Kick-off: palm-sized toy quadcopter with propeller guards

Our customer is a brand that sells gadgets online to first-time pilots aged 14 and over. They fly in living rooms and, on calm days, in gardens. It is a cheap product, planned at 200,000 a year. Most returns in this class are for broken propellers, cracked guards and dead batteries, so buyers must be able to deal with propellers and batteries at home.

What we need:
- It fits the brand's carton insert: at most 145 mm long or wide one way, 125 mm the other, and 45 mm high.
- Flying mass is under 70 g, to keep knocks harmless.
- It flies for ten minutes on a charge and can still climb near the end of it.
- The supply is 3.7 V nominal, with no more than 16 W drawn in hover.
- The battery comes out without tools, goes in only one way round, and charges away from the aircraft from the micro-USB lead in the box.
- A propeller can be changed with the guards in place.
- It flies from the brand's 2.4 GHz handset and sends live pictures of the view ahead and below to a phone. Two aircraft can play tag by infrared.
- The motors stop if a blade is blocked or the signal is lost.

Loads to survive:
- 20 N sideways on a guard, from flying into a wall.
- 10 N upward on one foot, when the motors stop 0.1 m above the floor.
- 30 N from a finger on the power control.

The maker is a toy moulder with its own circuit board line. Its tools don't fill long sections much thinner than 1 mm. The final assembly line has screwdrivers and hand presses but no soldering; battery packs are made on a separate bench.

# The design

**How big a rotor, and what turns it**

Everything hangs on lift, so I start there. I allow 60 g for the finished aircraft, or 0.59 N. Four 44 mm propellers sweep 4 × π × 0.022² = 0.0061 m². The ideal hover power is then about 3.7 W. Small, thick blades manage less than half of that ideal, so I expect about 8 W at the shafts: 0.7 mN m at 27,500 rpm on each.

The carton would allow a larger rotor. With a 23 mm body between the rings, a 145 mm width leaves 61 mm rings and 52 mm propellers. But for the same thrust the torque grows with diameter: 0.7 × 52/44 = 0.83 mN m. The 7 × 16 mm coreless motor that I want is rated at 0.8. The larger rotor would need gears or a bigger motor, four times over, so I stay at 44 mm and press the propeller straight on the shaft.

Brushless motors would last longer, but each needs its own three-phase controller. In a cheap toy, a brushed motor with one MOSFET wins. I choose a winding of 17,000 rpm/V, which gives 0.56 mN m per ampere, so hover takes about 1.3 A a motor. Full speed is about 35,000 rpm and 1.1 mN m, which the motor can only hold for short bursts. The motor's own bushes carry the rotor.

**Battery between the rings**

The motors are pulsed, so hover draws less from the battery than their currents add up to: an estimated 4.2 A, or 15.5 W at 3.7 V. A 650 mAh cell of 8 × 20 × 40 mm lasts 0.65/4.2 = 0.155 h, a little over nine minutes. Two such cells would add 13.5 g and bring the aircraft to about 73 g, over the limit. The standard cell drawn here falls short, so before release it must give way to one 4 mm longer: 0.65 × 44/40 / 4.2 = 0.170 h, just over ten minutes. Case and tail must grow with it, and its extra 1.5 g or so must be saved elsewhere, or the hover draw reaches 16 W. The 2% to spare hangs on my estimate of 4.2 A and on using the whole charge, which leaves no reserve for a climb. So a flight with this cell must be timed, and the cell made larger still if it falls short. The model doesn't have these changes yet: it still shows the standard cell with the shorter case and tail, and nothing has been lightened to make up for the longer cell.

A loose cell on a plug is the cheapest way to make the battery removable, but it leaves a soft pouch and thin wires in the buyer's hands. I put the cell in a welded ABS case with its own charging board and micro-USB socket. The case is 22.7 mm wide, and this sets the rotor spacing: at 76 mm across, the rings leave 23.2 mm between them. Fore and aft, 60 mm keeps the rings 7 mm apart.

The case slides in from the tail. An off-centre key under it fits only one way round. Bought blade contacts carry the current, two blades a pole at 7 A each, because full throttle takes 8.7 A and one blade wouldn't do. The latch is a beam across the case's floor, pressed up from below. The push that seats the battery is square to it and can't release it.

**Two large mouldings that brace each other**

The lower frame is one polypropylene moulding: belly, battery bay, four motor pods, feet, arms and struts. Polypropylene bends where a stiffer plastic would crack. Each can is pushed into a slit bore of 6.8 mm until three hooks snap 0.4 mm over its shoulder.

The foot load decides the shape. An arm alone, 24 mm long with 10 N at its end, sees 240 N mm. Its channel section, 3.9 × 3.2 mm with a 1.7 mm groove for the leads, has a modulus of about 4.3 mm³. That gives 56 MPa, and polypropylene yields near 30. So two struts run from each pod up to the guard ring. If three legs share the load and are held at both ends, each sees about 40 N mm, or 18 MPa in a strut of 2.25 mm³. But the tenons at the upper ends are only 2.2 × 1.2 mm, and 40 N mm would put 76 MPa in one. If the joints give like hinges, a strut sees 80 N mm at the pod, or 36 MPa, which is over yield. So the struts or their joints must be made stronger, and then pass a drop test.

The guard is the second large moulding: four rings, their cages and the deck between them. Four loose guards would mean smaller tools, but each would need its own fixing, and none would brace its neighbours. The struts plug into the rings with eight tenons, and a clip beside each catches in a slot of the ring. The rings fall 2° outward, which lifts their inner feet to 24.6 mm, just above the belly's rim at 24.4.

The blade tips clear the bore by 1.7 mm and the cage by about 3 mm. The cage also has to let a new propeller in. The shaft ends at 27 mm and the cage's underside is at 33.7 mm over the axis, so a hub 6.1 mm high can come in from below between two struts and pass over the shaft. The blades must then point fore and aft, because the cage falls toward the outside.

**Top, nose and electronics**

The ABS cover closes the body. Its power button is a tongue of the same moulding, which saves a piece and a spring. A finger's 30 N goes through the switch into the flight board, so two rests stand under the board's edges beside it, 24 mm apart. That is 180 N mm in the board. Over 10 mm of its width, at 0.8 mm thick, it comes to 170 MPa, which glass epoxy bears: it breaks at about 340 in its weaker direction. A glossy blue ABS canopy lies in a bed on the cover and hides its screws.

The camera looks 25° down from a ball under the nose. A smoked polycarbonate visor above it lets out the head lamp's light and lets infrared in to the tag receiver. The infrared emitter sits in the seam below. The Wi-Fi board stands across the belly behind the camera, with five cooling slots in the floor just behind it.

The flight board lies flat above the battery and carries the 2.4 GHz radio, sensors and motor stages. A 20 mΩ shunt reads each motor's current. Normal flight takes 2.1 A at most, so more than 3 A for 0.3 s means a blocked blade, and all four motors are cut. The controller's program must cut them on loss of signal too.

At 200,000 a year, every rigid plastic piece that we make is injection moulded. The insulating sheet, foam and tape are die cut. Motors, cell, camera set, connectors and screws are bought.

**Putting it together**

The motors go into the lower frame and their leads are laid in the arms' channels. The camera in its housing and the Wi-Fi board follow, then the insulating sheet and the flight board with two screws. Motors and video plug in, so the line needs no soldering iron. The propellers are pressed on, each hand on its own diagonal. The guard drops over them until the struts' clips catch, then come visor and cover, and five screws from below close it. The battery slides in last. For repair, the battery and then those five screws come out, and a small screwdriver frees the clips through the slots.

**Check against the brief**

- Size: met, 129 × 113 × 40 mm over the rings and back, against 145 × 125 × 45.
- Mass: met, about 60 g against 70.
- Ten minutes: missed, about nine.
- Climb near the end of a charge: to be tested. I estimate thrust of 1.3 times the weight at 3.5 V.
- 3.7 V: met. 16 W in hover: to be tested, 15.5 W estimated.
- Battery without tools, one way round, charged off the aircraft by micro-USB: met. The latch force, between 7 and 10 N, is to be tested.
- Propeller change with guards on: to be tested; the blade tips have only about 0.4 mm to spare under the cage.
- Handset, live pictures, infrared tag, and stopping on a blocked blade or lost signal: provided for, to be tested.
- Wall bump, foot load and finger load: to be tested; the sums above favour only the last. Before that, the struts or their joints need the change above, and the bending of a ring at its slots under the bump must be worked out.
- No soldering on the final line: met.
- Long sections not much thinner than 1 mm: not shown. The cages' hoops narrow to 0.77 mm, so the moulder must work out whether they fill, or they must be widened.
- Cost: not costed.

Some weak spots stay open. The centre of mass lies slightly behind the middle, so the rear motors hover at about 0.72 mN m, close to their rated 0.8. The longer cell moves it further back, so their torque must be worked out again. The blades are as thick as the moulds demand, which costs lift. Brushes wear, and motor life is untested; it needs an endurance run at the rear motors' load before release. The cage keeps walls and a flat hand off the blades, but a fingertip can pass between its bars. Closer bars would still leave the underside open, and hover has only 0.5 W to spare for their weight and drag. So before release the blades must pass a strike test at full speed, between the bars and from below, and the leaflet must warn buyers to keep fingers away from them.

design.py (build123d, millimetres) builds the pieces and their assembly, and ends with product, the parts list, where each made piece names the folder of its shop programs. Its other words: bodies: what moves as one, the first standing still; joins: how the copies of a body hold; joints: a tree, each at 0 in the pose drawn; after: joints that move first; holds_by: the pair that keeps a setting, or hand, or load; followers: pushed along until they touch; cables: drawn only; order: each copy with the way it comes from, and how far; show: about six seconds of the product at work; comes_out: pulls right out; limbs: a latch, tab or flap that bends as part of its piece; yearly: how many are made in a year; spec: the ratings, loads, sizes and flows of such a product; drives: what moves each axis; tools: tool points with their payload; balances: it walks, flies, swims or balances. Part 1 of 2:

FILE: design.py
"""Palm-sized toy quadcopter with caged guard rings. The nose points to -y."""
from functools import cache
from math import atan, copysign, cos, degrees, radians, sin, sqrt, tan

from build123d import *


WALL = 1
DRAFT = 1
BLADE_DRAFT = 0.7  # on ribs, pins and blades of the moulds
SHUT_DRAFT = 3  # where the halves of a mould shut on each other
PLAY = 0.1
UP = (Align.CENTER, Align.CENTER, Align.MIN)
DOWN = (Align.CENTER, Align.CENTER, Align.MAX)

# Rotors. Angles are those of the front left one, from +x; the others are its mirror images.
ROTOR_X, ROTOR_Y = 38, 30
OUTWARD, INWARD = -45, 135
BLADE_ANGLE = 53

# Guard ring
BORE_R, BORE_FOOT_R, BORE_STRAIGHT_Z = 23.7, 23.78, 29
FLARE = [(23.4, 30.7), (24.55, 28.8), (24.85, 22.9)]  # under its lip the ring's wall is thinner
SOCKET_RIB_W, SOCKET_BOSS_R = 3.6, 26.3
RING_R, RING_TOP_R, RING_FOOT_R = 26.4, 24.5, 25.8
RING_FOOT_Z, RING_Z, RING_TOP_Z = 23.7, 28.4, 31.8
RING_TILT = 2  # rings and cages fall toward the outside
SLOT_Z, SLOT_H, SLOT_R = 26.5, 3, 0.8
SLOT_MID, SLOT_FROM, SLOT_TO = 6.7, 9.3, 22.2  # measured across the diagonal

# Each strut ends in a knob under the ring. A tenon on it takes the bumps; a clip beside it catches on the sill of the nearest slot.
STRUT_SPREAD = 63
KNOB_H, KNOB_FROM, KNOB_TO, KNOB_W = 2.2, 23.4, 25.9, 2.6
TENON_R, TENON_W, TENON_T, TENON_L, TENON_TIGHT, TENON_LEAD, SOCKET_LEAD = 25, 2.2, 1.2, 3.2, 0.04, 0.35, 0.25
CLIP_R, CLIP_T, CLIP_W, CLIP_ASIDE, CLIP_ARM_T = 24.7, 0.75, 1.1, 2.65, 1
CLIP_BARB, CLIP_CATCH, CLIP_H = 0.5, 1.35, 2.65

# Cage
CAGE_Z, CAGE_KNEE_R, CAGE_DEPTH, CAGE_DRAFT = 35, 17.5, 1.25, 3
HOOP_R, HOOP_W = 13.5, 0.9
SPOKE_W, SPOKE_SPREAD = 2.4, 107
TWIN_W, TWIN_GAP, TWIN_START = 2, 2.8, 0.6
STAY_W, STAY_SPREAD = 0.9, 59

# Deck between the rings
DECK_Z, COLLAR_PARTING_Z, SPLIT_Z = 30.2, 29, 24.4
WAIST_X, WAIST_R = 22.8, 8
NOSE_CENTRE_Y, NOSE_R, NOSE_FOOT_R = 19.6, 59.8, 57.7
COLLAR_X = 13.8
TAIL_CENTRE_Y, TAIL_R = 9.4, 30
FAIRING_R, FAIRING_DROP, FAIRING_Y, FAIRING_SLOPE = 32, 1.3, -4.5, 30
OPENING_X, SHELF_Y = 18, 28
ARCH_W, ARCH_T, ARCH_Z, ARCH_FLAT, ARCH_FOOT_X = 3, 1.4, 35.7, 2, 16.9  # it ties the waist together and feeds the mould from the middle
RAIL_X, MOUTH_X = 4.5, 13.2  # the battery's roof under the tail, and its mouth
VISOR_W, VISOR_Z, VISOR_SIDE_DRAFT, VISOR_PLAY = 19, 26.2, 5, 0.15
VISOR_NOTCH_W, VISOR_NOTCH_TOP_W, VISOR_NOTCH_Z = 12, 7.5, 28.3

# Back of the body: y, half the width of the top facet, height of its crease, slope of the flank
BACK = [(-42, 12, 30.7, 60), (-32, 10.4, 34.5, 58), (-22, 9.3, 37, 55), (-12, 8.5, 38.6, 46), (-2, 7.9, 39.4, 37),
        (8, 7.7, 39.6, 36), (18, 8, 38.9, 42), (29, 8.7, 37.4, 51), (41, 9.4, 35.3, 52)]
BACK_CROWN, FLANK_BULGE, BACK_BASE_Z = 0.6, 0.02, 24.5
# Left halves of the outlines, from nose to tail: x, y, and whether it is a corner
COVER_PLAN = [(0, -40.4, 0), (12.2, -39.2, 1), (12.3, -30, 0), (13, -22, 0), (14, -15.2, 0), (15.9, -9.5, 0), (18.8, -4.7, 0),
              (20.7, -0.3, 0), (20.5, 3.7, 0), (18, 7.6, 0), (15.5, 12.8, 0), (13.6, 21.5, 0), (12.6, 30, 0), (12.5, 36.9, 1), (0, 39.6, 0)]
CANOPY_PLAN = [(0, -24.6, 0), (9.3, -23.6, 1), (11, -22.4, 1), (11.6, -17.4, 0), (12.8, -11.5, 0), (15.6, -6.5, 0), (18, -2.6, 0),
               (18.5, 1.2, 0), (16.8, 5.1, 0), (14.3, 8.8, 0), (12.3, 14.5, 0), (11.3, 20.6, 1), (8.5, 22.6, 1), (5.8, 21.7, 1), (4.4, 15.6, 1), (0, 15.6, 0)]
SEAM = 0.2
COVER_WALL = 1.1
LEDGE = 1.1  # depth of the canopy's bed
BED_WINDOW_Y, BED_WINDOW = -3, (16.6, 8.2)
GATE_PAD_X, GATE_PAD_Y, GATE_PAD_W, GATE_PAD_Z, GATE_ROOM = -16.9, -0.3, 2.6, 30.9, 0.6  # the canopy is gated on a pad under its right rim, over a notch in the bed
BUTTON_Y, BUTTON_W, BUTTON_L, BUTTON_R, BUTTON_SLIT = 21, 6.2, 5.6, 1.3, 0.5
EMBLEM_R, EMBLEM_LINE, EMBLEM_DEPTH = 1.6, 0.5, 0.15
BUTTON_NECK, BUTTON_ROOT = (2.1, BUTTON_Y + BUTTON_L / 2), (2.9, 27.5)
PLUNGER_D, PLUNGER_GAP, BUTTON_T, BUTTON_Z, BUTTON_SWING = 1.6, 0.2, 0.95, 38, 5

# Screws: thread-forming, 1.4
SCREW_SHORT, SCREW_LONG = 5, 6
PILOT_D, CLEAR_D, BOSS_D, HEAD_POCKET_D, TIP_ROOM = 1.1, 1.6, 3.2, 3.2, 0.5
NOSE_SCREWS = [(8.2, -33.7), (-8.2, -33.7)]
WAIST_SCREWS = [(19.8, 0), (-19.8, 0)]
BOARD_SCREWS = [(13.4, 0), (-13.4, 0)]
TAIL_SCREW = (0, 35.5)
NOSE_PILOT_L, TAIL_PILOT_L = 7.2, 5.2  # cored up to the cover's wall, so that it doesn't sink
CANOPY_SCREWS = [(0, -18, 32.8), (0, 9, 34.7)]  # with the height of the boss's end

# Coreless motor 7 x 16
MOTOR_D, MOTOR_L, MOTOR_NOSE_D, SHAFT_D, SHAFT_OUT = 7, 16, 2.5, 0.8, 5
MOTOR_SEAT_Z = 6
MOTOR_Z = MOTOR_SEAT_Z + MOTOR_L

# Pod, struts and arm. Struts and arm are bows about one point on the rotor's axis.
POD_R, POD_TOP_Z = 4.65, 22
POD_BORE, POD_SEAT_L = 6.8, 2.8  # the slit wall grips the 7 mm can
FOOT_R, FOOT_Z, FOOT_ROUND = 3.15, 4, 2
FOOT_HOLLOW_R = 1.5  # the leads turn round in it
WINDOW_Z = 10.4
LUG_W, LUG_R, LUG_Z = 3.2, 5.2, 23.6
HOOK_W, HOOK_R, HOOK_ROOT_R, HOOK_LAND, HOOK_CORNER, HOOK_DRAFT = 1.4, 3.1, 3.9, 0.4, 0.2, 1.5
HOOK_Z = MOTOR_Z + 2 * PLAY
SLIT_W, SLIT_Z, SLIT_ANGLES = 1.1, 14, (-90, -30, 30, 90)  # the slits let the lugs give way to the can
RIB_W, RIB_R, RIB_Z = 1.4, 5.6, 18.7
BOW_Z, BOW_R, BOW_SWEEP = 41.5, 30.3, 62
POD_PARTING_Z = BOW_Z - sqrt(BOW_R**2 - POD_R**2)
STRUT_W, STRUT_H = 2.3, 3
ARM_W, ARM_H, CHANNEL_W = 3.9, 3.2, 1.7
NIB_RADII, NIB_D, NIB_GAP = (10, 18), 0.9, 1  # nibs in the channel pinch the two leads
DUCT_R, DUCT_KNEE_Z, DUCT_SLOPE = 6.2, 6.3, 48

# Belly and battery bay
BELLY_X, BELLY_Z, BELLY_ROUND, CHIN_SLOPE, CHIN_LAND = 12.7, 14.2, 2.5, 34, 0.5
CHEEK = [(12.7, -38.5, 23.9), (6, -27.5, 14.6), (12.7, -19.5, 16.6)]  # corners of the facet beside the chin
BAY_X, BAY_END_Y, BAY_RAKE, BAY_LEAD = 11.45, 36.7, 0.55, 0.5
FLOOR_Z = BELLY_Z + WALL
BAY_RIM_X = BAY_X + (SPLIT_Z - FLOOR_Z) * tan(radians(BLADE_DRAFT))
FLANGE_Y, FLANGE_R, ROOT_FROM, ROOT_TO, ROOT_W, ROOT_Z = 22, 26.2, 23.6, 34, 4.8, 21
BRIDGES, BRIDGE_Z = [(-10.5, 6), (17, 7)], 26.5  # y and width of each
BOARD_PINS = [(0, -9.2), (0, 15.3)]
STOP_W, CATCH_T = 3.6, 1.6
END_PLAY = 0.35  # the battery goes this much further in before it meets its stops
PAD_D, PIN_D, PIN_HOLE = 3.4, 1.4, 1.6  # the board's rests on the bridges
REST_Y, REST_W, REST_L = 18.7, 1.1, 3.6  # two more rests take the finger's force beside the switch
VENT_Y, VENT_W, VENT_L, VENT_PITCH, VENTS = -20, 1.2, 3.2, 2.6, 5
RIB_T = 0.9

# Propeller: radius, leading edge, trailing edge, rise between them, and thickness. The sections are the thinnest that the mould fills
BLADE = [(0, 1.5, 1.5, 0, 1.1), (2.2, 1.6, 1.9, 1.7, 1.1), (4.5, 2.3, 3, 2.4, 1.1), (8, 3.4, 4.2, 2.7, 1.05), (12, 4.1, 4.6, 2.5, 1), (16, 3.8, 4.5, 2, 0.95),
         (19, 2.9, 3.6, 1.4, 0.9), (21, 1.6, 2.3, 0.7, 0.75), (22, 0.3, 1, 0.2, 0.4)]
AEROFOIL = [(0.03, 0.5), (0.12, 0.86), (0.3, 1), (0.65, 0.95), (0.88, 0.74)]  # share of the chord, share of the thickness
BLADE_EDGE, BLADE_CAMBER = 0.3, 0.04
HUB_D, HUB_FOOT_D, HUB_TOP_D, HUB_BELOW, HUB_ABOVE, HUB_BAND = 4.8, 3.6, 1.4, 3.8, 2.3, 1.1
HUB_BORE, HUB_MOUTH = 0.6, 1.5  # a three-sided bore, whose flats the motor's 0.8 shaft crushes
PROP_Z = MOTOR_Z + SHAFT_OUT

# Camera
BALL_Y, BALL_Z, BALL_R, LOOK_DOWN = -29.8, 22.6, 6.3, 25
LENS_D, LENS_FRONT, LENS_HOLE, LENS_HOLE_DROP, LENS_HOLE_FROM = 4.4, 5.9, 4.7, 2.25, 2.5
LENS_L, HOLDER_W, HOLDER_L = 3.6, 6, 2.2
CRADLE_X, CRADLE_T, CRADLE_SHOULDER = 2.4, 1.1, 1.6
EAR_PINS, EAR_HOLE, EAR_PIN_D, EAR_POST_D = [(8.6, -28.9), (-8.6, -28.9)], 1.5, 1.3, 2.2
VIDEO_Y, VIDEO_W, VIDEO_H, VIDEO_T, VIDEO_CORNER = -22.4, 22.6, 12.8, 0.8, 3.8

# Infrared lamp, in the seam under the visor
LAMP_X, LAMP_BACK_Y, LAMP_D, LAMP_L = -4.6, -36.1, 3.2, 3.2
LAMP_PITCH, LAMP_WIRE, LAMP_BEND_Y, LAMP_RUN_Z, LAMP_PAD_Y = 2.54, 0.4, -35.7, 25.9, -30.5

# Flight board
BOARD_Z, BOARD_T = 28.2, 0.8
BOARD_TOP = BOARD_Z + BOARD_T
BOARD_HALF = [(5.5, -35.4), (5.5, -32.5), (7, -31), (7, -23), (10.4, -23), (10.4, -20), (12.7, -16), (15.3, -9), (15.3, 9), (12.7, 14), (12.7, 20.6), (10.4, 24), (10.4, 27)]
BOARD_CORNER_R, WIRE_HOLE = 0.8, 0.7
MOTOR_SOCKET_AT, MOTOR_SOCKET_SIZE, MOTOR_PLUG_SIZE, MOTOR_PITCH = (11.9, 4.7), (4.5, 4.2, 1.4), (3.9, 3.2, 1.15), 1.2  # Molex Pico-EZmate, two ways
MOTOR_SOCKET_FLOOR = 0.4
AERIAL_PAD = (-8, 17.5)
SWITCH_Y, SWITCH_W, SWITCH_H, SWITCH_BODY_H, SWITCH_BUTTON_D, SWITCH_SPAN, SWITCH_LEGS, SWITCH_TRAVEL = 19.6, 6, 5, 3.5, 3.5, 9, 4.5, 0.25
SOCKET_AT, SOCKET_SIZE, PLUG_SIZE, PLUG_IN = (4.1, -26.6), (4.2, 6, 2.9), (5, 5, 1.9), 3  # JST SH, four ways
BAROMETER_AT, BAROMETER_SIZE = (5.6, 13), (2, 2.5, 0.95)
FOAM_W, FOAM_T, FOAM_R = 5, 3, 1.5  # the chip squeezes it by a third
FOAM_SEAT_Z = BOARD_TOP + FOAM_T
SHEET_W, SHEET_FROM, SHEET_TO, SHEET_T, SHEET_R, SHEET_HOLE = 21, -14.1, 26, 0.125, 1.5, 3.6

# Battery module; y runs from its front face and z from its underside
BATTERY_Y = -17.5
CASE_WALL, CASE_W, CASE_L, CASE_H, CASE_ROUND, CASE_DRAFT, CASE_CORNER = 0.9, 22.5, 55.5, 10, 1.6, 0.6, 1.2
CASE_FILLET = CASE_WALL / 2
CASE_TOP_W = CASE_W + 2 * CASE_H * tan(radians(CASE_DRAFT))
BULKHEAD_Y = 47  # the cell's room is 20.7 wide and 8.9 high over the tape: it takes a cell of 20.5 that has swollen by a tenth
WELD_RIDGE_W, WELD_RIDGE_H, LID_T, LIP_T = 0.4, 0.3, 1.05, 1.2
KEY_X, KEY_W, KEY_H, KEY_FROM, KEY_PLAY = -6.5, 1.2, 1.5, 31.5, 0.4
GRIP_W, GRIP_H = 18, 1.6
CELL_T, CELL_W, CELL_L, CELL_BOARD = 8, 20, 40, 2
TAPE_W, TAPE_L, TAPE_T, TAPE_R = 14, 30, 0.2, 1
# The latch is a beam across the tail's floor. It is pressed up from the belly, square to the push that seats the module, and lets go at about 7 N.
LATCH_ROOT_X, LATCH_TIP_X, LATCH_W, LATCH_T, LATCH_SLIT, LATCH_SWING = -9.3, 8.2, 4.5, 2, 1.1, 5.8
LATCH_Y = BULKHEAD_Y + CASE_WALL + LATCH_SLIT
BARB_W, BARB_L, BARB_H, BARB_LAND = 2.3, 2.4, 1.2, 0.4
PRESS_X, PRESS_W, PRESS_H = 2.2, 5.4, 3
CATCH_Y = BATTERY_Y + LATCH_Y + BARB_L + PLAY
# Blade battery connector, pitch 2.5, two blades a pole
WAYS, WAY_PITCH, WAY_T, WAY_H, WAY_L, WAY_PIN_D, WAY_HOLE = 4, 2.5, 0.5, 2.5, 3.7, 0.7, 0.9
HEADER_SIZE, OUTLET_SIZE, OUTLET_EAR = (11.5, 2.8, 7.2), (11.5, 4.4, 5), 1.2
HEADER_Y = BATTERY_Y - END_PLAY - 1.5 * PLAY - HEADER_SIZE[1] / 2
OUTLET_Z = CASE_H - OUTLET_SIZE[2] / 2
# Charging board, with a USB micro-B socket
CHARGER_W, CHARGER_L, CHARGER_Z, CHARGER_PADS = 20.4, 6.5, 4.2, [(-6, -1.9), (-7.8, -1.9)]
CHARGER_Y = CASE_L - CASE_WALL - PLAY - CHARGER_L / 2
CHARGE_LAMP_X, CHARGE_WINDOW_W = -6.5, 1.4
USB_SIZE, USB_MOUTH, USB_CUT, USB_DEPTH, USB_TONGUE, USB_OVERHANG = (7.5, 5, 2.5), (6.9, 1.85), 0.7, 3.6, (4.5, 0.6), 0.7
USB_Y, USB_PEGS, USB_PEG_D, USB_LEGS, USB_LEG_SLOT = CHARGER_L / 2 - 2.7, (5, -1.46), 0.85, (7, 1.24), (1.3, 0.6)  # the socket's holes: span, and place behind its middle


# ---------------------------------------------------------------- shared shapes

def polar(r, angle):
    return r * cos(radians(angle)), r * sin(radians(angle))


def turned(*angles):
    return Locations(*[Rot(0, 0, angle) for angle in angles])


def at_rotors(shape):
    """A shape drawn about the front left rotor's axis, at all four rotors."""
    front = shape.moved(Pos(ROTOR_X, -ROTOR_Y))
    left = [front, front.mirror(Plane.XZ)]
    return left + [one.mirror(Plane.YZ) for one in left]


def rotor_circles(radius):
    with BuildSketch() as circles:
        with GridLocations(2 * ROTOR_X, 2 * ROTOR_Y, 2, 2):
            Circle(radius)
    return circles.sketch


def waist_circles(inset):
    with BuildSketch() as circles:
        with GridLocations(2 * (WAIST_X + WAIST_R), 0, 2, 1):
            Circle(WAIST_R + inset)
    return circles.sketch


def rib(x, y, width, length, z0, z1, draft=BLADE_DRAFT):
    """A block that has its full size at z0 and narrows toward z1."""
    lean = abs(z1 - z0) * tan(radians(draft))
    way = 1 if z1 > z0 else -1
    plane = Plane((x - width / 2, y + way * length / 2, z0), x_dir=(1, 0, 0), z_dir=(0, -way, 0))
    return Solid.make_wedge(width, abs(z1 - z0), length, lean, lean, width - lean, length - lean, plane)


def post(x, y, diameter, z0, z1, draft=BLADE_DRAFT):
    """A round boss that has the given diameter at its end z1 and widens toward its root z0."""
    root = diameter / 2 + abs(z1 - z0) * tan(radians(draft))
    plane = Plane((x, y, z0), z_dir=(0, 0, 1 if z1 > z0 else -1))
    return Solid.make_cone(root, diameter / 2, abs(z1 - z0), plane) if draft else Solid.make_cylinder(root, abs(z1 - z0), plane)


def strip(plane, width, *corners):
    """A profile on a plane, drawn out to both sides of it."""
    face = Face(Wire.make_polygon([plane.from_local_coords((*corner, -width / 2)) for corner in corners]))
    return Solid.extrude(face, plane.z_dir * width)


def pilot(x, y, z, way, depth):
    """The hole for a screw that enters at z and goes up (1) or down (-1), with its lead-in."""
    plane = Plane((x, y, z), z_dir=(0, 0, way))
    return Solid.make_cylinder(PILOT_D / 2, depth + TIP_ROOM, plane).fuse(Solid.make_cone(CLEAR_D / 2, PILOT_D / 2, 0.3, plane))


def symmetric(half, inset):
    """The corners of an anticlockwise outline, given by one half, moved inward."""
    ring = half + [(-x, y, corner) for x, y, corner in half[::-1] if x]
    moved = []
    for before, (x, y, corner), after in zip(ring[-1:] + ring[:-1], ring, ring[1:] + ring[:1]):
        a = Vector(before[1] - y, x - before[0]).normalized()
        b = Vector(y - after[1], after[0] - x).normalized()
        moved.append((Vector(x, y) + (a + b) * (inset / (1 + a.dot(b))), corner))
    return moved


def outline(half, inset, plane):
    """A symmetric face: lines, arcs and splines run from corner to corner."""
    ring = symmetric(half, inset)
    corners = [k for k, (_, corner) in enumerate(ring) if corner]
    edges = []
    for start, end in zip(corners, corners[1:] + [corners[0] + len(ring)]):
        run = [ring[k % len(ring)][0] for k in range(start, end + 1)]
        if (run[1] - run[0]).cross(run[-1] - run[0]).length < 1e-6:
            edges.append(Edge.make_line(run[0], run[-1]))
        else:
            edges.append(Edge.make_three_point_arc(*run) if len(run) == 3 else Edge.make_spline(run))
    return plane * Face(Wire(edges))


@cache
def back(depth):
    """The arched back with its two flanks, or what lies that far under its skin."""
    sections = []
    for y, x, z, slope in BACK:
        fall = z - BACK_BASE_Z
        run = fall / tan(radians(slope))
        belly = (x + run / 2 + FLANK_BULGE * fall, z - fall / 2 + FLANK_BULGE * run, 0)
        half = [(x + run, BACK_BASE_Z, 1), belly, (x, z, 1), (0, z + BACK_CROWN, 0)]
        sections.append(outline(half, depth, Plane.XZ.offset(-y)).outer_wire())
    return Solid.make_loft(sections)


@cache
def cover_prism(inset, z0=DECK_Z, height=12):
    lean = height * tan(radians(DRAFT))
    ends = [outline(COVER_PLAN, inset + more, Plane.XY.offset(z)).outer_wire() for more, z in ((0, z0), (lean, z0 + height))]
    return Solid.make_loft(ends, ruled=True)


@cache
def canopy_prism(inset):
    return Solid.extrude(outline(CANOPY_PLAN, inset, Plane.XY.offset(DECK_Z - 2)), (0, 0, 16))


def nose_cone(inset=0):
    """All that lies behind the leaning face of the nose."""
    with BuildPart() as cone:
        with BuildSketch(Plane.XZ.offset(-NOSE_CENTRE_Y)):
            Polygon((0, SPLIT_Z - 1), (NOSE_FOOT_R - inset, SPLIT_Z - 1), (NOSE_FOOT_R - inset, SPLIT_Z), (NOSE_R - inset, COLLAR_PARTING_Z),
                    (NOSE_R - inset, DECK_Z + 1), (0, DECK_Z + 1), align=None)
        revolve(axis=Axis((0, NOSE_CENTRE_Y, 0), (0, 0, 1)))
    return cone.part


# ---------------------------------------------------------------- guard: rings, cages and deck

TILT = Pos(0, 0, RING_Z) * Rot(0, RING_TILT, 0) * Pos(0, 0, -RING_Z)
RING_FOOT = Plane(TILT * Pos(0, 0, RING_FOOT_Z))
SLOT_ROLL = RING_TILT * cos(radians(OUTWARD))  # the slots follow the ring's tilt, but open level
SLOTS = Pos(0, 0, RING_Z - BORE_R * tan(radians(SLOT_ROLL))) * Rot(0, 0, OUTWARD) * Rot(-SLOT_ROLL, 0, 0) * Pos(0, 0, -RING_Z)
STRUT_ANGLES = (OUTWARD - STRUT_SPREAD, OUTWARD + STRUT_SPREAD)
STRUT_ENDS = [Location((0, 0, RING_FOOT_Z - polar(TENON_R, angle)[0] * tan(radians(RING_TILT))), (0, 0, angle)) for angle in STRUT_ANGLES]


def socket_ribs(width=SOCKET_RIB_W):
    return [Rot(0, 0, angle) * rib(TENON_R, 0, 6, width + 0.1, RING_TOP_Z + 1, RING_FOOT_Z - 2) for angle in STRUT_ANGLES]


@cache
def ring_bore():
    """The room inside a ring. Two ribs stand in it where the struts plug in."""
    with BuildPart() as flare:
        with BuildSketch(Plane.XZ):
            Polygon((0, FLARE[0][1]), (0, FLARE[-1][1]), *FLARE[::-1], align=None)
        revolve(axis=Axis.Z)
    with BuildPart() as bore:
        add(flare.part.moved(TILT))
        add(socket_ribs(), mode=Mode.SUBTRACT)
        with BuildSketch(Plane.XZ):
            Polygon((0, RING_FOOT_Z - 1.2), (BORE_FOOT_R, RING_FOOT_Z - 1.2), (BORE_R, BORE_STRAIGHT_Z), (BORE_R, CAGE_Z), (0, CAGE_Z), align=None)
        revolve(axis=Axis.Z)
    return bore.part


def cage_dome(depth):
    """What lies under the cage's top face, lowered by depth."""
    rim = (BORE_R + RING_TOP_R) / 2
    with BuildPart() as dome:
        with BuildSketch(Plane.XZ) as section:
            Polygon((0, RING_Z - 2), (rim, RING_Z - 2), (rim, RING_TOP_Z - 0.2 - depth), (CAGE_KNEE_R, CAGE_Z - depth), (0, CAGE_Z - depth), align=None)
            fillet(section.vertices().group_by(Axis.Y)[-1].sort_by(Axis.X)[-1], 5)
        revolve(axis=Axis.Z)
    return dome.part


@cache
def cage():
    base, top = RING_TOP_Z - CAGE_DEPTH - 0.5, CAGE_Z + 0.5
    flare = (CAGE_Z - CAGE_DEPTH - base) * tan(radians(CAGE_DRAFT))
    slim = CAGE_DEPTH * tan(radians(CAGE_DRAFT))
    with BuildPart() as bars:
        # two broad spokes and three thin stays
        with turned(-SPOKE_SPREAD, SPOKE_SPREAD):
            add(rib(RING_R / 2, 0, RING_R, SPOKE_W + 2 * flare, base, top, CAGE_DRAFT))
        with turned(-STAY_SPREAD, STAY_SPREAD, 180):
            add(rib((HOOP_R + RING_R) / 2, 0, RING_R - HOOP_R, STAY_W + 2 * flare, base, top, CAGE_DRAFT))
        # the doubled spoke
        with BuildSketch(Plane.XY.offset(base)):
            with Locations((TWIN_START + RING_R / 2, 0)):
                SlotCenterToCenter(RING_R, TWIN_GAP + 2 * (TWIN_W + flare))
        extrude(amount=top - base, taper=CAGE_DRAFT)
        add(cage_dome(0), mode=Mode.INTERSECT)
        add(cage_dome(CAGE_DEPTH), mode=Mode.SUBTRACT)
        # the hoop, open where the doubled spoke crosses it
        with BuildSketch(Plane.XZ):
            Polygon((HOOP_R - HOOP_W / 2, CAGE_Z - CAGE_DEPTH), (HOOP_R + HOOP_W / 2, CAGE_Z - CAGE_DEPTH),
                    (HOOP_R + HOOP_W / 2 - slim, CAGE_Z), (HOOP_R - HOOP_W / 2 + slim, CAGE_Z), align=None)
        revolve(axis=Axis.Z)
        with BuildSketch(Plane.XY.offset(top)):
            with Locations((TWIN_START + RING_R / 2, 0)):
                SlotCenterToCenter(RING_R, TWIN_GAP + 3 * slim)
        extrude(amount=base - top, taper=CAGE_DRAFT, mode=Mode.SUBTRACT)
    return bars.part.moved(TILT * Rot(0, 0, OUTWARD))


def slot_blades(reach):
    """The three slots in the outer third of a ring, drawn out along the diagonal as far as reach."""
    start = sqrt(FLARE[1][0] ** 2 - SLOT_TO**2)
    side = (SLOT_FROM + SLOT_TO) / 2
    with BuildPart() as blades:
        with BuildSketch(Plane.YZ.offset(reach)):
            grow = 2 * (reach - BORE_R) * tan(radians(BLADE_DRAFT))
            with Locations((0, SLOT_Z)):
                RectangleRounded(2 * SLOT_MID + grow, SLOT_H + grow, SLOT_R + grow / 2)
            with Locations((side, SLOT_Z), (-side, SLOT_Z)):
                RectangleRounded(SLOT_TO - SLOT_FROM + grow, SLOT_H + grow, SLOT_R + grow / 2)
        extrude(amount=start - reach, taper=BLADE_DRAFT)
    return blades.part.moved(SLOTS) - socket_ribs()


def socket():
    """For a strut's tenon, with a lead-in all round"""
    w, t = TENON_W + PLAY, TENON_T - TENON_TIGHT
    with BuildPart() as hole:
        add(rib(TENON_R, 0, t + 0.02, w, 0, TENON_L + 0.3, 0.5))
        add(rib(TENON_R, 0, t + 2 * SOCKET_LEAD + 0.3, w + 2 * SOCKET_LEAD + 0.3, -0.25, 0.55, 30))
    return hole.part


@cache
def ring():
    with BuildPart() as band:
        with BuildSketch(Plane.XZ):
            with BuildLine():
                TangentArc((RING_R, RING_Z), (RING_TOP_R, RING_TOP_Z), tangent=(0, 1))
                TangentArc((RING_R, RING_Z), (RING_FOOT_R, RING_FOOT_Z), tangent=(0, -1))
                Polyline((RING_TOP_R, RING_TOP_Z), (BORE_R - 1, RING_TOP_Z), (BORE_R - 1, RING_FOOT_Z), (RING_FOOT_R, RING_FOOT_Z))
            make_face()
        revolve(axis=Axis.Z)
    with BuildPart() as part:
        add(band.part.moved(TILT))
        add(slot_blades(RING_R + 2), mode=Mode.SUBTRACT)
        # bosses and sockets for the two struts
        for end, web in zip(STRUT_ENDS, socket_ribs(SOCKET_RIB_W - 0.2)):
            boss = post(0, 0, 2 * SOCKET_BOSS_R - 0.1, end.position.Z + RING_Z - RING_FOOT_Z, end.position.Z - 1, 0.6)
            add(split(boss & web, RING_FOOT, Keep.TOP, mode=Mode.PRIVATE))
            add(socket().moved(end), mode=Mode.SUBTRACT)
    return part.part


def collar_plan(inset):
    """Nose, waists and tail of the deck; its other edges run out in the rings."""
    half = [(COLLAR_X, -ROTOR_Y - 12), (COLLAR_X, -ROTOR_Y - 6), (WAIST_X + 6, -ROTOR_Y), (WAIST_X + 6, ROTOR_Y), (COLLAR_X, ROTOR_Y + 6), (COLLAR_X, ROTOR_Y + 12)]
    with BuildSketch() as plan:
        Polygon(*half, *[(-x, y) for x, y in half[::-1]], align=None)
        add(waist_circles(inset), mode=Mode.SUBTRACT)
        with BuildSketch(mode=Mode.SUBTRACT):
            with Locations((0, ROTOR_Y + 10)):
                Rectangle(2 * ROTOR_X, 20)
            with Locations((0, TAIL_CENTRE_Y)):
                Circle(TAIL_R - inset, mode=Mode.SUBTRACT)
    return plan.sketch


@cache
def deck_room(z0=SPLIT_Z):
    """The room between the rings, under the deck."""
    with BuildPart() as room:
        with BuildSketch(Plane.XY.offset(z0)):
            add(collar_plan(WALL))
            add(rotor_circles(RING_R + PLAY), mode=Mode.SUBTRACT)
            with Locations((0, NOSE_CENTRE_Y)):
                Circle(NOSE_FOOT_R - WALL + PLAY, mode=Mode.INTERSECT)
        extrude(amount=DECK_Z - WALL - z0, taper=BLADE_DRAFT)
    return room.part


def visor_shape(play, z1):
    """The visor's outline, drawn through the nose from front to back."""
    top = VISOR_W / 2 - play + (z1 - DECK_Z) * tan(radians(VISOR_SIDE_DRAFT))
    foot = VISOR_W / 2 - play - (DECK_Z - VISOR_Z) * tan(radians(VISOR_SIDE_DRAFT))
    half = [(0, VISOR_NOTCH_Z + play), (VISOR_NOTCH_TOP_W / 2 + play, VISOR_NOTCH_Z + play), (VISOR_NOTCH_W / 2 + play, VISOR_Z + play), (foot, VISOR_Z + play), (top, z1)]
    with BuildPart() as shape:
        with BuildSketch(Plane.XZ.offset(NOSE_R - NOSE_CENTRE_Y + 1)):
            Polygon(*half[1:], *[(-x, z) for x, z in half[:0:-1]], align=None)
        extrude(amount=-6.5)
    return shape.part


def arch_line(drop):
    """The top of the arch across the waist, or a line that far under it."""
    half = [(ARCH_FLAT, ARCH_Z - drop), (ARCH_FOOT_X - 2.2 - drop / 3, DECK_Z + 1.8 - drop), (ARCH_FOOT_X - drop / 3, DECK_Z - min(drop, WALL))]
    return [(-x, z) for x, z in half[::-1]] + half


def lamp_notch():
    with BuildPart() as notch:
        with Locations(Location((LAMP_X, LAMP_BACK_Y + PLAY, SPLIT_Z), (90, 0, 0))):
            Cylinder(LAMP_D / 2 + PLAY, LAMP_L, align=UP)
    return notch.part


@cache
def make_guard():
    with BuildPart() as fairing:  # the front rings run out into the deck
        with BuildSketch(Plane.XZ):
            Polygon((BORE_R - 1, DECK_Z - 0.8), (FAIRING_R, DECK_Z - 0.8), (FAIRING_R, RING_TOP_Z - FAIRING_DROP), (RING_TOP_R, RING_TOP_Z),
                    (BORE_R - 1, RING_TOP_Z), align=None)
        revolve(axis=Axis.Z)
    with BuildPart() as fairings:
        add(at_rotors(fairing.part.moved(TILT))[::2])
        with BuildSketch(Plane.YZ):
            rise = 3
            Polygon((-ROTOR_Y, DECK_Z), (FAIRING_Y, DECK_Z), (FAIRING_Y - rise / tan(radians(FAIRING_SLOPE)), DECK_Z + rise), (-ROTOR_Y, DECK_Z + rise), align=None)
        extrude(amount=ROTOR_X, both=True, mode=Mode.INTERSECT)
        with BuildSketch(Plane.XY.offset(DECK_Z - 1)):
            add(collar_plan(0.1))
        extrude(amount=5, mode=Mode.INTERSECT)
    with BuildPart() as guard:
        # the deck and its collar
        for z, draft in ((SPLIT_Z, DRAFT), (DECK_Z, 0)):
            with BuildSketch(Plane.XY.offset(COLLAR_PARTING_Z)):
                add(collar_plan(0))
            extrude(amount=z - COLLAR_PARTING_Z, taper=draft)
        add(nose_cone(), mode=Mode.INTERSECT)
        add(deck_room(), mode=Mode.SUBTRACT)
        add(lamp_notch(), mode=Mode.SUBTRACT)
        # two rails roof the battery; its mouth is flared at the top, and the rings flare it at the sides
        tail = TAIL_CENTRE_Y + TAIL_R
        for side in (1, -1):
            add(rib(side * RAIL_X, (SHELF_Y + tail) / 2 - 0.2, RIB_T + 0.1, tail - SHELF_Y - 1.2, DECK_Z - WALL / 2, BRIDGE_Z))
        add(rib(0, ROTOR_Y + 9, 2 * MOUTH_X, 10, SPLIT_Z - 1, BRIDGE_Z), mode=Mode.SUBTRACT)
        with BuildSketch(Plane.XZ.offset(-TAIL_CENTRE_Y)):
            Polygon((TAIL_R - BAY_LEAD - 0.15, BRIDGE_Z - 0.1), (TAIL_R + 0.1, BRIDGE_Z - 0.1), (TAIL_R + 0.1, BRIDGE_Z + BAY_LEAD + 0.15), align=None)
        revolve(axis=Axis((0, TAIL_CENTRE_Y, 0), (0, 0, 1)), revolution_arc=180, mode=Mode.SUBTRACT)
        # rings
        add(at_rotors(ring()))
        add(fairings.part)
        add(at_rotors(ring_bore()), mode=Mode.SUBTRACT)
        add(at_rotors(cage()))
        # the cover's seat, and the opening under it
        add(cover_prism(-SEAM), mode=Mode.SUBTRACT)
        with BuildSketch(Plane.XY.offset(DECK_Z - WALL - PLAY)):
            add(outline(COVER_PLAN, 1.5, Plane.XY))
            with Locations((0, SHELF_Y)):
                Rectangle(2 * OPENING_X, 80, align=(Align.CENTER, Align.MAX), mode=Mode.INTERSECT)
            with Locations((0, NOSE_CENTRE_Y)):
                Circle(NOSE_FOOT_R - WALL + 2 * PLAY, mode=Mode.INTERSECT)
        extrude(amount=WALL + 2 * PLAY, mode=Mode.SUBTRACT)
        add(visor_shape(0, DECK_Z + 1), mode=Mode.SUBTRACT)
        # the arch
        foot = [(OPENING_X + 1, DECK_Z), (OPENING_X + 1, DECK_Z - WALL)]
        add(strip(Plane.XZ, ARCH_W, *arch_line(0), *foot, *arch_line(ARCH_T)[::-1], *[(-x, z) for x, z in foot[::-1]]))
        # screw bosses and the tail screw's hole
        for x, y in WAIST_SCREWS:
            add(post(x, y, BOSS_D - 0.1, DECK_Z - WALL / 2, SPLIT_Z))
            add(rib(x / abs(x) * (WAIST_X - 1.5), y, 2.4, BOSS_D - 0.7, DECK_Z - WALL / 2, SPLIT_Z))
            add(pilot(x, y, SPLIT_Z, 1, SCREW_SHORT - WALL), mode=Mode.SUBTRACT)
        add(post(*TAIL_SCREW, CLEAR_D, DECK_Z - 2 * WALL, DECK_Z + WALL, 0), mode=Mode.SUBTRACT)
    return guard.part


# ---------------------------------------------------------------- lower frame: belly, arms, pods and struts

BOW_AXIS = Axis((0, 0, BOW_Z), (0, -1, 0))
BOW_PLANE = Plane((0, 0, BOW_Z - BOW_R), x_dir=(0, 1, 0), z_dir=(1, 0, 0))
WINDOW_ANGLES = (OUTWARD, OUTWARD - 120, OUTWARD + 120)


def duct_floor(lift):
    """The sloping underside of the duct that leads the wires up from the foot."""
    return Plane((DUCT_R - lift, 0, DUCT_KNEE_Z + 0.4 * lift), z_dir=(-sin(radians(DUCT_SLOPE)), 0, cos(radians(DUCT_SLOPE))))


@cache
def pod_room():
    """The motor's seat with its slits, the hollow foot, and the wires' way up the duct and along the arm."""
    hollow, seat = FOOT_HOLLOW_R, MOTOR_SEAT_Z + POD_SEAT_L
    mouth = POD_BORE / 2 + (POD_TOP_Z + 0.2 - seat) * tan(radians(BLADE_DRAFT))
    with BuildPart() as way:
        add(rib((DUCT_R - WALL + 0.2) / 2, 0, DUCT_R - WALL + 0.2, CHANNEL_W + 0.3, SPLIT_Z, WALL, 0.6))
        split(bisect_by=duct_floor(WALL), keep=Keep.TOP)
        with BuildSketch(BOW_PLANE):
            floor = WALL - ARM_H / 2
            Polygon((-CHANNEL_W / 2 + 0.05, floor), (CHANNEL_W / 2 - 0.05, floor), (CHANNEL_W / 2 + 0.15, ARM_H), (-CHANNEL_W / 2 - 0.15, ARM_H), align=None)
        revolve(axis=BOW_AXIS, revolution_arc=BOW_SWEEP - 9)
        for r in NIB_RADII:
            z = BOW_Z - sqrt(BOW_R**2 - r**2)
            for side in (1, -1):
                add(post(r, side * (NIB_GAP + NIB_D) / 2, NIB_D, z - ARM_H, z + ARM_H), mode=Mode.SUBTRACT)
        add(rib((ROOT_FROM + ROOT_TO - 1) / 2, 0, ROOT_TO - ROOT_FROM + 1, CHANNEL_W + 0.3, SPLIT_Z + 1, ROOT_Z + WALL, 2))
    with BuildPart() as room:
        with BuildSketch(Plane.XZ):
            Polygon((0, WALL), (hollow - 0.9, WALL), (hollow - 0.2, WALL + 0.7), (hollow, MOTOR_SEAT_Z), (POD_BORE / 2, MOTOR_SEAT_Z), (POD_BORE / 2, seat),
                    (mouth, POD_TOP_Z + 0.2), (HOOK_ROOT_R + 0.2, LUG_Z + 0.1), (0, LUG_Z + 0.1), align=None)
        revolve(axis=Axis.Z)
        with turned(INWARD):
            add(way.part)
        with turned(*[OUTWARD + angle for angle in SLIT_ANGLES]):
            add(rib(POD_R, 0, POD_R, SLIT_W, LUG_Z + 0.1, SLIT_Z))
    return room.part


def window_plan(grow, reach):
    """A hook seen from below, grown at its tip and its sides, and drawn out as far as reach."""
    with BuildSketch() as plan:
        with Locations((HOOK_R - grow, 0)):
            Rectangle(reach - HOOK_R + grow, HOOK_W + 2 * grow, align=(Align.MIN, Align.CENTER))
        chamfer(plan.vertices(), HOOK_CORNER + (2 - sqrt(2)) * grow)
    return plan.sketch


@cache
def pod_windows():
    """Three windows cool the can; through them the mould reaches the undersides of the hooks. They run out as flutes in the foot"""
    top, sill = [(HOOK_Z - z) * tan(radians(SHUT_DRAFT)) for z in (WINDOW_Z, MOTOR_SEAT_Z)]
    root, clear = HOOK_ROOT_R + (HOOK_Z - WINDOW_Z) * tan(radians(HOOK_DRAFT)), LUG_R + 1.5
    groove = [(HOOK_Z, 0, HOOK_ROOT_R), (WINDOW_Z, top, root)]
    opening = [(WINDOW_Z, top, clear), (MOTOR_SEAT_Z, sill, clear), (0, sill + MOTOR_SEAT_Z * tan(radians(BLADE_DRAFT)), clear)]
    with BuildPart() as window:
        for rows in (groove, opening):
            for z, grow, reach in rows:
                with BuildSketch(Plane.XY.offset(z)):
                    add(window_plan(grow, reach))
            loft(ruled=True)
    with BuildPart() as windows:
        with turned(*WINDOW_ANGLES):
            add(window.part)
    return windows.part


def clip_place(k):
    """Where the clip of strut k stands: toward the slots, and against the ring's tilted wall."""
    lean = (RING_Z - RING_FOOT_Z) * tan(radians(RING_TILT)) * cos(radians(STRUT_ANGLES[k]))
    return Rot(0, 0, (1 - 2 * k) * degrees(CLIP_ASIDE / CLIP_R)) * Pos(-lean, 0, 0)


@cache
def clip():
    """An upright with a barb, on a short arm that twists as it gives way."""
    back, root, land, lean = CLIP_R - CLIP_T, CLIP_ARM_T - KNOB_H, 0.3, 0.05
    with BuildPart() as upright:
        add(strip(Plane.XZ, 2 * CLIP_W, (back - lean, root), (CLIP_R - lean, root), (CLIP_R, CLIP_CATCH), (CLIP_R + CLIP_BARB, CLIP_CATCH),
                  (CLIP_R + CLIP_BARB, CLIP_CATCH + land), (CLIP_R - 0.25, CLIP_H), (back, CLIP_H)))
        add(rib(CLIP_R, 0, 4, CLIP_W, root, CLIP_H), mode=Mode.INTERSECT)
        add(rib((CLIP_R - lean + KNOB_FROM) / 2, (CLIP_W - CLIP_ASIDE) / 2, CLIP_R - lean - KNOB_FROM, CLIP_ASIDE, root, -KNOB_H, DRAFT))
    return upright.part


def strut_end(k):
    """Knob, tenon and clip, with z = 0 at the ring's foot."""
    nose = 1
    with BuildPart() as end:
        add(strip(Plane.XZ, 2 * KNOB_W, (KNOB_FROM, -KNOB_H), (KNOB_TO - 1, -KNOB_H), (KNOB_TO, -0.7), (KNOB_TO, 0.2), (KNOB_FROM, 0.2)))
        add(rib(TENON_R, 0, 6, KNOB_W, 0.2, -KNOB_H, DRAFT), mode=Mode.INTERSECT)
        split(bisect_by=Plane(STRUT_ENDS[k].inverse() * RING_FOOT.location), keep=Keep.BOTTOM)
        with BuildSketch(Plane.XY.offset(-0.2)):
            with Locations((TENON_R, 0)):
                Rectangle(TENON_T, TENON_W)
        extrude(amount=TENON_L + 0.2 - nose)
        add(rib(TENON_R, 0, TENON_T, TENON_W, TENON_L - nose, TENON_L, degrees(atan(TENON_LEAD / nose))))
        with Locations(clip_place(k)):
            add(clip().mirror(Plane.XZ) if k else clip())
    return end.part.moved(STRUT_ENDS[k])


def ring_relief():
    """The arm passes under the ring's foot."""
    return Solid.make_cylinder(FLANGE_R, 2 * WALL, RING_FOOT.offset(-PLAY))


@cache
def pod():
    lean = tan(radians(DRAFT))
    with BuildPart() as strut:
        with BuildSketch(BOW_PLANE):
            SlotOverall(STRUT_H, STRUT_W, rotation=90)
        revolve(axis=BOW_AXIS, revolution_arc=BOW_SWEEP)
        add(rib(RIB_R - 1, 0, 2, RIB_W, POD_PARTING_Z, RIB_Z, DRAFT))
    with BuildPart() as struts:
        with turned(*STRUT_ANGLES):
            add(strut.part)
        split(bisect_by=RING_FOOT, keep=Keep.BOTTOM)
        Cylinder(KNOB_TO - 0.4, BOW_Z, align=UP, mode=Mode.INTERSECT)
        add([strut_end(k) for k in (0, 1)])
    with BuildPart() as duct:
        add(rib(DUCT_R / 2 + 0.5, 0, DUCT_R - 1, ARM_W - 0.2, POD_PARTING_Z, WALL))
        split(bisect_by=duct_floor(0), keep=Keep.TOP)
    with BuildPart() as root:
        add(rib((ROOT_FROM + ROOT_TO) / 2 + 1.5, 0, ROOT_TO - ROOT_FROM + 3, ROOT_W, SPLIT_Z, ROOT_Z, DRAFT))
        fillet(root.faces().sort_by(Axis.Z)[0].edges().filter_by(Axis.X), WALL)
    with BuildPart() as arm:
        with BuildSketch(BOW_PLANE) as section:
            edge = ARM_W / 2 - 0.08
            Polygon((-edge, -ARM_H / 2), (edge, -ARM_H / 2), (ARM_W / 2, 0), (edge, ARM_H / 2), (-edge, ARM_H / 2), (-ARM_W / 2, 0), align=None)
            fillet(section.vertices().group_by(Axis.Y)[0], WALL)
        revolve(axis=BOW_AXIS, revolution_arc=BOW_SWEEP)
        split(bisect_by=Plane.XY.offset(SPLIT_Z), keep=Keep.BOTTOM)
        add(duct.part)
        add(root.part)
        add(ring_relief().moved(Rot(0, 0, -INWARD)), mode=Mode.SUBTRACT)
    with BuildPart() as lug:
        add(rib(LUG_R - 1.2, 0, 2.4, LUG_W, WINDOW_Z, LUG_Z, DRAFT))
        fillet(lug.faces().sort_by(Axis.Z)[-1].edges().sort_by(Axis.X)[-1], 0.6)
    with BuildPart() as hook:  # snaps over the can's shoulder
        with BuildSketch(Plane.XZ):
            heel = HOOK_ROOT_R + 0.3
            Polygon((HOOK_R, HOOK_Z), (heel, HOOK_Z), (heel, LUG_Z), (HOOK_ROOT_R, LUG_Z), (HOOK_R, HOOK_Z + HOOK_LAND), align=None)
        extrude(amount=HOOK_W, both=True)
        extrude(window_plan(0, LUG_R), amount=LUG_Z, mode=Mode.INTERSECT)
    with BuildPart() as part:
        with BuildSketch(Plane.XZ) as section:
            Polygon((0, 0), (FOOT_R - 0.2, 0), (FOOT_R, FOOT_Z), (POD_R - (POD_PARTING_Z - MOTOR_SEAT_Z) * lean, MOTOR_SEAT_Z - 0.8), (POD_R, POD_PARTING_Z),
                    (POD_R - (POD_TOP_Z - POD_PARTING_Z) * lean, POD_TOP_Z), (0, POD_TOP_Z), align=None)
            fillet(section.vertices().group_by(Axis.Y)[0].sort_by(Axis.X)[-1], FOOT_ROUND)
        revolve(axis=Axis.Z)
        with turned(*WINDOW_ANGLES):
            add(lug.part)
        add(struts.part)
        with turned(INWARD):
            add(arm.part)
        add(pod_room(), mode=Mode.SUBTRACT)
        add(pod_windows(), mode=Mode.SUBTRACT)
        with turned(*WINDOW_ANGLES):
            add(hook.part)
    return part.part


@cache
def hull(inset, end):
    """The belly from its chin to y = end, or what lies that far inside it."""
    side = BELLY_X - (BELLY_X - BAY_RIM_X) * inset / WALL
    foot = side - (SPLIT_Z - BELLY_Z - inset) * tan(radians(BLADE_DRAFT))
    rim = NOSE_FOOT_R - inset
    knee = SPLIT_Z - CHIN_LAND + inset * tan(radians(45 - CHIN_SLOPE / 2))
    a, b, c = map(Vector, CHEEK)
    cheek = Plane(a, z_dir=(c - a).cross(b - a)).offset(inset)
    with BuildPart() as part:
        with BuildSketch(Plane.XZ.offset(-end)) as section:
            Polygon((-foot, BELLY_Z + inset), (foot, BELLY_Z + inset), (side, SPLIT_Z), (-side, SPLIT_Z), align=None)
            fillet(section.vertices().group_by(Axis.Y)[0], BELLY_ROUND - inset)
        extrude(amount=end + NOSE_R - NOSE_CENTRE_Y)
        with BuildSketch(Plane.XZ.offset(-NOSE_CENTRE_Y)):
            Polygon((0, BELLY_Z - 1), (rim - (knee - BELLY_Z + 1) / tan(radians(CHIN_SLOPE)), BELLY_Z - 1), (rim, knee), (rim, BOARD_Z), (0, BOARD_Z), align=None)
        revolve(axis=Axis((0, NOSE_CENTRE_Y, 0), (0, 0, 1)), mode=Mode.INTERSECT)
        for plane in (cheek, Plane((-cheek.origin.X, cheek.origin.Y, cheek.origin.Z), z_dir=(-cheek.z_dir.X, cheek.z_dir.Y, cheek.z_dir.Z))):
            split(bisect_by=plane, keep=Keep.TOP)
    return part.part


BAY_END = Plane((0, BAY_END_Y, BELLY_Z), z_dir=(0, SPLIT_Z - BELLY_Z, -BAY_RAKE))


def bay():
    """The room in the belly, open at the top and toward the tail."""
    return hull(WALL, BAY_END_Y + 3)


def bay_mouth():
    """The lead-in of floor and walls."""
    with BuildPart() as mouth:
        for y, more in ((BAY_END_Y - 1.4, -0.1), (BAY_END_Y + BAY_RAKE + 0.1, BAY_LEAD + 0.15)):
            with BuildSketch(Plane.XZ.offset(-y)) as section:
                foot, side = BAY_X + more, BAY_RIM_X + more
                Polygon((-foot, FLOOR_Z - more), (foot, FLOOR_Z - more), (side, SPLIT_Z + 0.1), (-side, SPLIT_Z + 0.1), align=None)
                fillet(section.vertices().group_by(Axis.Y)[0], BELLY_ROUND - WALL + more)
        loft(ruled=True)
    return mouth.part


def floor_window_side(width):
    """Foot and top of the window under a bridge of that width, measured from the bridge's middle."""
    foot, top = BELLY_Z - 0.5, width / 2 + PLAY
    return [(top + (BRIDGE_Z - foot) * tan(radians(SHUT_DRAFT)), foot), (top, BRIDGE_Z)]


def floor_windows():
    """Under each bridge the floor is open, so that the bay needs no slide."""
    windows = []
    for y, width in BRIDGES:
        side = floor_window_side(width)
        ends = strip(Plane.YZ, 2 * BELLY_X, *[(y + along, z) for along, z in side], *[(y - along, z) for along, z in side[::-1]])
        windows.append(ends & rib(0, y, 2 * BAY_X + 0.6, 2 * width, side[0][1], BRIDGE_Z))
    return windows

def bridge_ramps():
    edges = [y + width / 2 for y, width in BRIDGES]
    return [strip(Plane.YZ, 2 * BAY_X, (y - 3 * BAY_LEAD, BRIDGE_Z - 0.1), (y, BRIDGE_Z - 0.1), (y, BRIDGE_Z + BAY_LEAD)) for y in edges]


KEYWAY_FROM = BRIDGES[1][0] + floor_window_side(BRIDGES[1][1])[0][0]


def keyway():
    """The groove for the battery's key, flared at the mouth."""
    half, flare = KEY_W / 2 + KEY_PLAY, BAY_END_Y - 2
    side = [(half, KEYWAY_FROM - 1), (half, flare), (half + 3 * BAY_LEAD / 2, BAY_END_Y + 1)]
    return strip(Plane.XY.offset(FLOOR_Z), 2 * (KEY_H + KEY_PLAY), *[(KEY_X + x, y) for x, y in side], *[(KEY_X - x, y) for x, y in side[::-1]])


def latch_notch():
    """The floor is open for the latch's button and the tail screw's driver, and in front of the catch for the barb."""
    left, right, barb, front = -HEAD_POCKET_D / 2 - 0.4, PRESS_X + PRESS_W / 2 + 0.5, LATCH_TIP_X + 0.5, BATTERY_Y + LATCH_Y - 1
    return strip(Plane.XY.offset(BELLY_Z), 2 * WALL + 0.4, (left, front), (barb, front), (barb, CATCH_Y), (right, CATCH_Y), (right, BAY_END_Y + 1), (left, BAY_END_Y + 1))


def bowl(radius, top):
    """The camera's ball, drawn on upward from its widest line."""
    with BuildPart() as shape:
        with BuildSketch(Plane.XZ):
            with BuildLine():
                CenterArc((0, 0), radius, 270, 90)
                Polyline((radius, 0), (radius + top * tan(radians(DRAFT)), top), (0, top), (0, -radius))
            make_face()
        revolve(axis=Axis.Z)
    return shape.part


@cache
def make_lower_frame():
    groove = (VIDEO_T + RIB_T) / 2 + 1.5 * PLAY
    with BuildPart() as fittings:
        # the battery's stops, the grooves for the video board, and the nose screws' pockets
        for side in (1, -1):
            add(rib(side * (BAY_X + 0.6 - STOP_W / 2), BATTERY_Y - (RIB_T + PLAY) / 2 - END_PLAY, STOP_W, RIB_T + 0.1, FLOOR_Z - 0.2, SPLIT_Z - 1, 0.6))
            for y in (VIDEO_Y - groove, VIDEO_Y + groove):
                add(rib(side * (BAY_X - 0.5), y, 2.2, RIB_T + 0.1, FLOOR_Z - 0.2, SPLIT_Z - 1, 0.6))
        for x, y in NOSE_SCREWS:
            add(post(x, y, HEAD_POCKET_D + 1.6, BELLY_Z, SPLIT_Z))
        for x, y in EAR_PINS:
            add(post(x, y, EAR_POST_D, BELLY_Z, SPLIT_Z))
        add(hull(WALL / 2, 0), mode=Mode.INTERSECT)
    with BuildPart() as frame:
        add(hull(0, BAY_END_Y + BAY_RAKE + 1))
        # a keel round the key's groove, and a thicker floor at the catch
        add(rib(KEY_X, (KEYWAY_FROM + BAY_END_Y + 1) / 2, KEY_W + 2 * (KEY_PLAY + WALL), BAY_END_Y + 1 - KEYWAY_FROM, BELLY_Z + 0.2, FLOOR_Z - KEY_H - KEY_PLAY - RIB_T, DRAFT))
        add(rib(LATCH_TIP_X - 0.5, (CATCH_Y + BAY_END_Y) / 2, 5.5, BAY_END_Y - CATCH_Y + 2, BELLY_Z + 0.5, FLOOR_Z - CATCH_T, DRAFT))
        split(bisect_by=BAY_END, keep=Keep.BOTTOM)
        # the flange that closes the guard's collar
        with BuildSketch(Plane.XY.offset(SPLIT_Z)):
            Rectangle(2 * (WAIST_X + 3), 2 * FLANGE_Y)
            add(rotor_circles(FLANGE_R), mode=Mode.SUBTRACT)
            add(waist_circles(PLAY), mode=Mode.SUBTRACT)
            with Locations(*WAIST_SCREWS):
                Circle(CLEAR_D / 2, mode=Mode.SUBTRACT)
        extrude(amount=-WALL)
        # pods with their arms and struts
        add(at_rotors(pod_room()), mode=Mode.SUBTRACT)
        add(at_rotors(pod()))
        add(bay(), mode=Mode.SUBTRACT)
        add(fittings.part)
        add(bay_mouth(), mode=Mode.SUBTRACT)
        add([keyway(), latch_notch()], mode=Mode.SUBTRACT)
        # bridges over the battery, with ramps at their rear edges, and rests and pins for the board
        for (y, width), pin in zip(BRIDGES, BOARD_PINS):
            add(rib(0, y, 2 * BELLY_X, width, SPLIT_Z, BRIDGE_Z + WALL))
            add(post(*pin, PAD_D, BRIDGE_Z + WALL, BOARD_Z))
            add(post(*pin, PIN_D, BOARD_Z, BOARD_TOP + 0.5, 3))
        add(bridge_ramps(), mode=Mode.SUBTRACT)
        add(floor_windows(), mode=Mode.SUBTRACT)
        for side in (1, -1):
            add(rib(side * (BAY_RIM_X + REST_W / 2), REST_Y, REST_W, REST_L, SPLIT_Z, BOARD_Z))
        # vents
        with BuildSketch(Plane.XY.offset(BELLY_Z)):
            with Locations((0, VENT_Y)), GridLocations(VENT_PITCH, 0, VENTS, 1):
                SlotOverall(VENT_L, VENT_W, rotation=90)
        extrude(amount=WALL, mode=Mode.SUBTRACT)
        for x, y in BOARD_SCREWS:
            add(post(x, y, BOSS_D, SPLIT_Z, BOARD_Z))
            add(pilot(x, y, BOARD_Z, -1, BOARD_Z - SPLIT_Z + WALL), mode=Mode.SUBTRACT)
        add(lamp_notch(), mode=Mode.SUBTRACT)
        # pins for the camera's housing, the nose screws' holes, and the seat of its ball
        for x, y in EAR_PINS:
            with Locations((x, y, SPLIT_Z)):
                Cylinder(EAR_PIN_D / 2, WALL + 0.5, align=UP)
            chamfer(frame.edges(Select.LAST).group_by(Axis.Z)[-1], 0.3)
        for x, y in NOSE_SCREWS:
            add(post(x, y, HEAD_POCKET_D, BELLY_Z, SPLIT_Z - WALL), mode=Mode.SUBTRACT)
            add(post(x, y, CLEAR_D, SPLIT_Z - WALL, SPLIT_Z, 0), mode=Mode.SUBTRACT)
        with Locations((0, BALL_Y, BALL_Z)):
            add(bowl(BALL_R + SEAM, BOARD_Z - BALL_Z), mode=Mode.SUBTRACT)
    return frame.part


# ---------------------------------------------------------------- cover, canopy, visor and camera housing

def cover_room(wall):
    """The room under the cover, rounded where its walls meet; it is lower under the canopy's bed."""
    with BuildPart() as bed:
        add(canopy_prism(-SEAM - wall))
        add(back(LEDGE + wall), mode=Mode.SUBTRACT)
    with BuildPart() as room:
        add(back(wall))
        add(cover_prism(wall, DECK_Z - 1), mode=Mode.INTERSECT)
        fillet(room.edges().filter_by(lambda edge: edge.center().Z > DECK_Z - 1 + PLAY), wall / 2)
        add(bed.part, mode=Mode.SUBTRACT)
    return room.part


def button_slit():
    """It frees the power button, which hangs on the cover by its neck."""
    with BuildSketch() as slit:
        for grow, mode in ((BUTTON_SLIT / 2, Mode.ADD), (-BUTTON_SLIT / 2, Mode.SUBTRACT)):
            with Locations((0, BUTTON_Y)):
                RectangleRounded(BUTTON_W + 2 * grow, BUTTON_L + 2 * grow, BUTTON_R + grow, mode=mode)
            neck = [(BUTTON_NECK[0] + grow - 0.2, BUTTON_NECK[1] - 1), (BUTTON_ROOT[0] + grow, BUTTON_ROOT[1])]
            Polygon(*neck, *[(-x, y) for x, y in neck[::-1]], align=None, mode=mode)
    return slit.sketch


def emblem():
    """The power sign sunk in the button: an open ring and a bar."""
    with BuildSketch(Plane.XY.offset(DECK_Z)) as sign:
        with Locations((0, BUTTON_Y)):
            Circle(EMBLEM_R + EMBLEM_LINE / 2)
            Circle(EMBLEM_R - EMBLEM_LINE / 2, mode=Mode.SUBTRACT)
        with Locations((0, BUTTON_Y - EMBLEM_R + EMBLEM_LINE)):
            Rectangle(3.4 * EMBLEM_LINE, 2 * EMBLEM_R, mode=Mode.SUBTRACT)
            SlotOverall(1.4 * EMBLEM_R, EMBLEM_LINE, rotation=90)
    with BuildPart() as sunk:
        extrude(sign.sketch, amount=12)
        add(back(EMBLEM_DEPTH), mode=Mode.SUBTRACT)
    return sunk.part


CUPS = [*CANOPY_SCREWS, (*BAROMETER_AT, FOAM_SEAT_Z + WALL)]


@cache
def make_cover():
    top = DECK_Z + 12
    with BuildPart() as ledge:
        add(back(LEDGE))
        with Locations((0, GATE_PAD_Y, DECK_Z - 1)):
            Box(WAIST_X, GATE_PAD_W + 2 * GATE_ROOM, 12, align=(Align.MAX, Align.CENTER, Align.MIN), mode=Mode.SUBTRACT)
    with BuildPart() as bed:
        add(canopy_prism(-SEAM))
        add(ledge.part, mode=Mode.SUBTRACT)
    with BuildPart() as fittings:
        for x, y in NOSE_SCREWS:
            add(post(x, y, BOSS_D - 0.1, top, SPLIT_Z + WALL, 0.6))
        add(post(*TAIL_SCREW, BOSS_D, top, DECK_Z))
        add(post(0, SWITCH_Y, PLUNGER_D, top, BOARD_TOP + SWITCH_H + PLUNGER_GAP))
        for x, y, z in CUPS:
            add(post(x, y, BOSS_D + 2.2, top, z - WALL))
        add(back(WALL / 2), mode=Mode.INTERSECT)
    with BuildPart() as relief:  # the button's tongue is thinned from below, so that it bends easily
        start, end = SWITCH_Y + PLUNGER_D / 2, BUTTON_ROOT[1] + 1.5
        add(rib(0, (start + end) / 2, BUTTON_W + 2, end - start, DECK_Z, top, 3))
        add(back(BUTTON_T), mode=Mode.INTERSECT)
    with BuildPart() as cover:
        add(back(0))
        add(cover_prism(0), mode=Mode.INTERSECT)
        add(cover_room(COVER_WALL), mode=Mode.SUBTRACT)
        add(relief.part, mode=Mode.SUBTRACT)
        add(fittings.part)
        add(emblem(), mode=Mode.SUBTRACT)
        # the canopy's bed, with a window, two cups for its screws and one that carries the barometer's foam
        add(bed.part, mode=Mode.SUBTRACT)
        with BuildSketch(Plane.XY.offset(DECK_Z)):
            with Locations((0, BED_WINDOW_Y)):
                Ellipse(*BED_WINDOW)
            add(button_slit())
        extrude(amount=top - DECK_Z, mode=Mode.SUBTRACT)
        for x, y, z in CUPS:
            add(post(x, y, BOSS_D + 0.3, top, z), mode=Mode.SUBTRACT)
        for x, y, z in CANOPY_SCREWS:
            add(post(x, y, CLEAR_D, z - WALL, z, 0), mode=Mode.SUBTRACT)
        for x, y in NOSE_SCREWS:
            add(pilot(x, y, SPLIT_Z + WALL, 1, NOSE_PILOT_L), mode=Mode.SUBTRACT)
        add(pilot(*TAIL_SCREW, DECK_Z, 1, TAIL_PILOT_L), mode=Mode.SUBTRACT)
    return cover.part
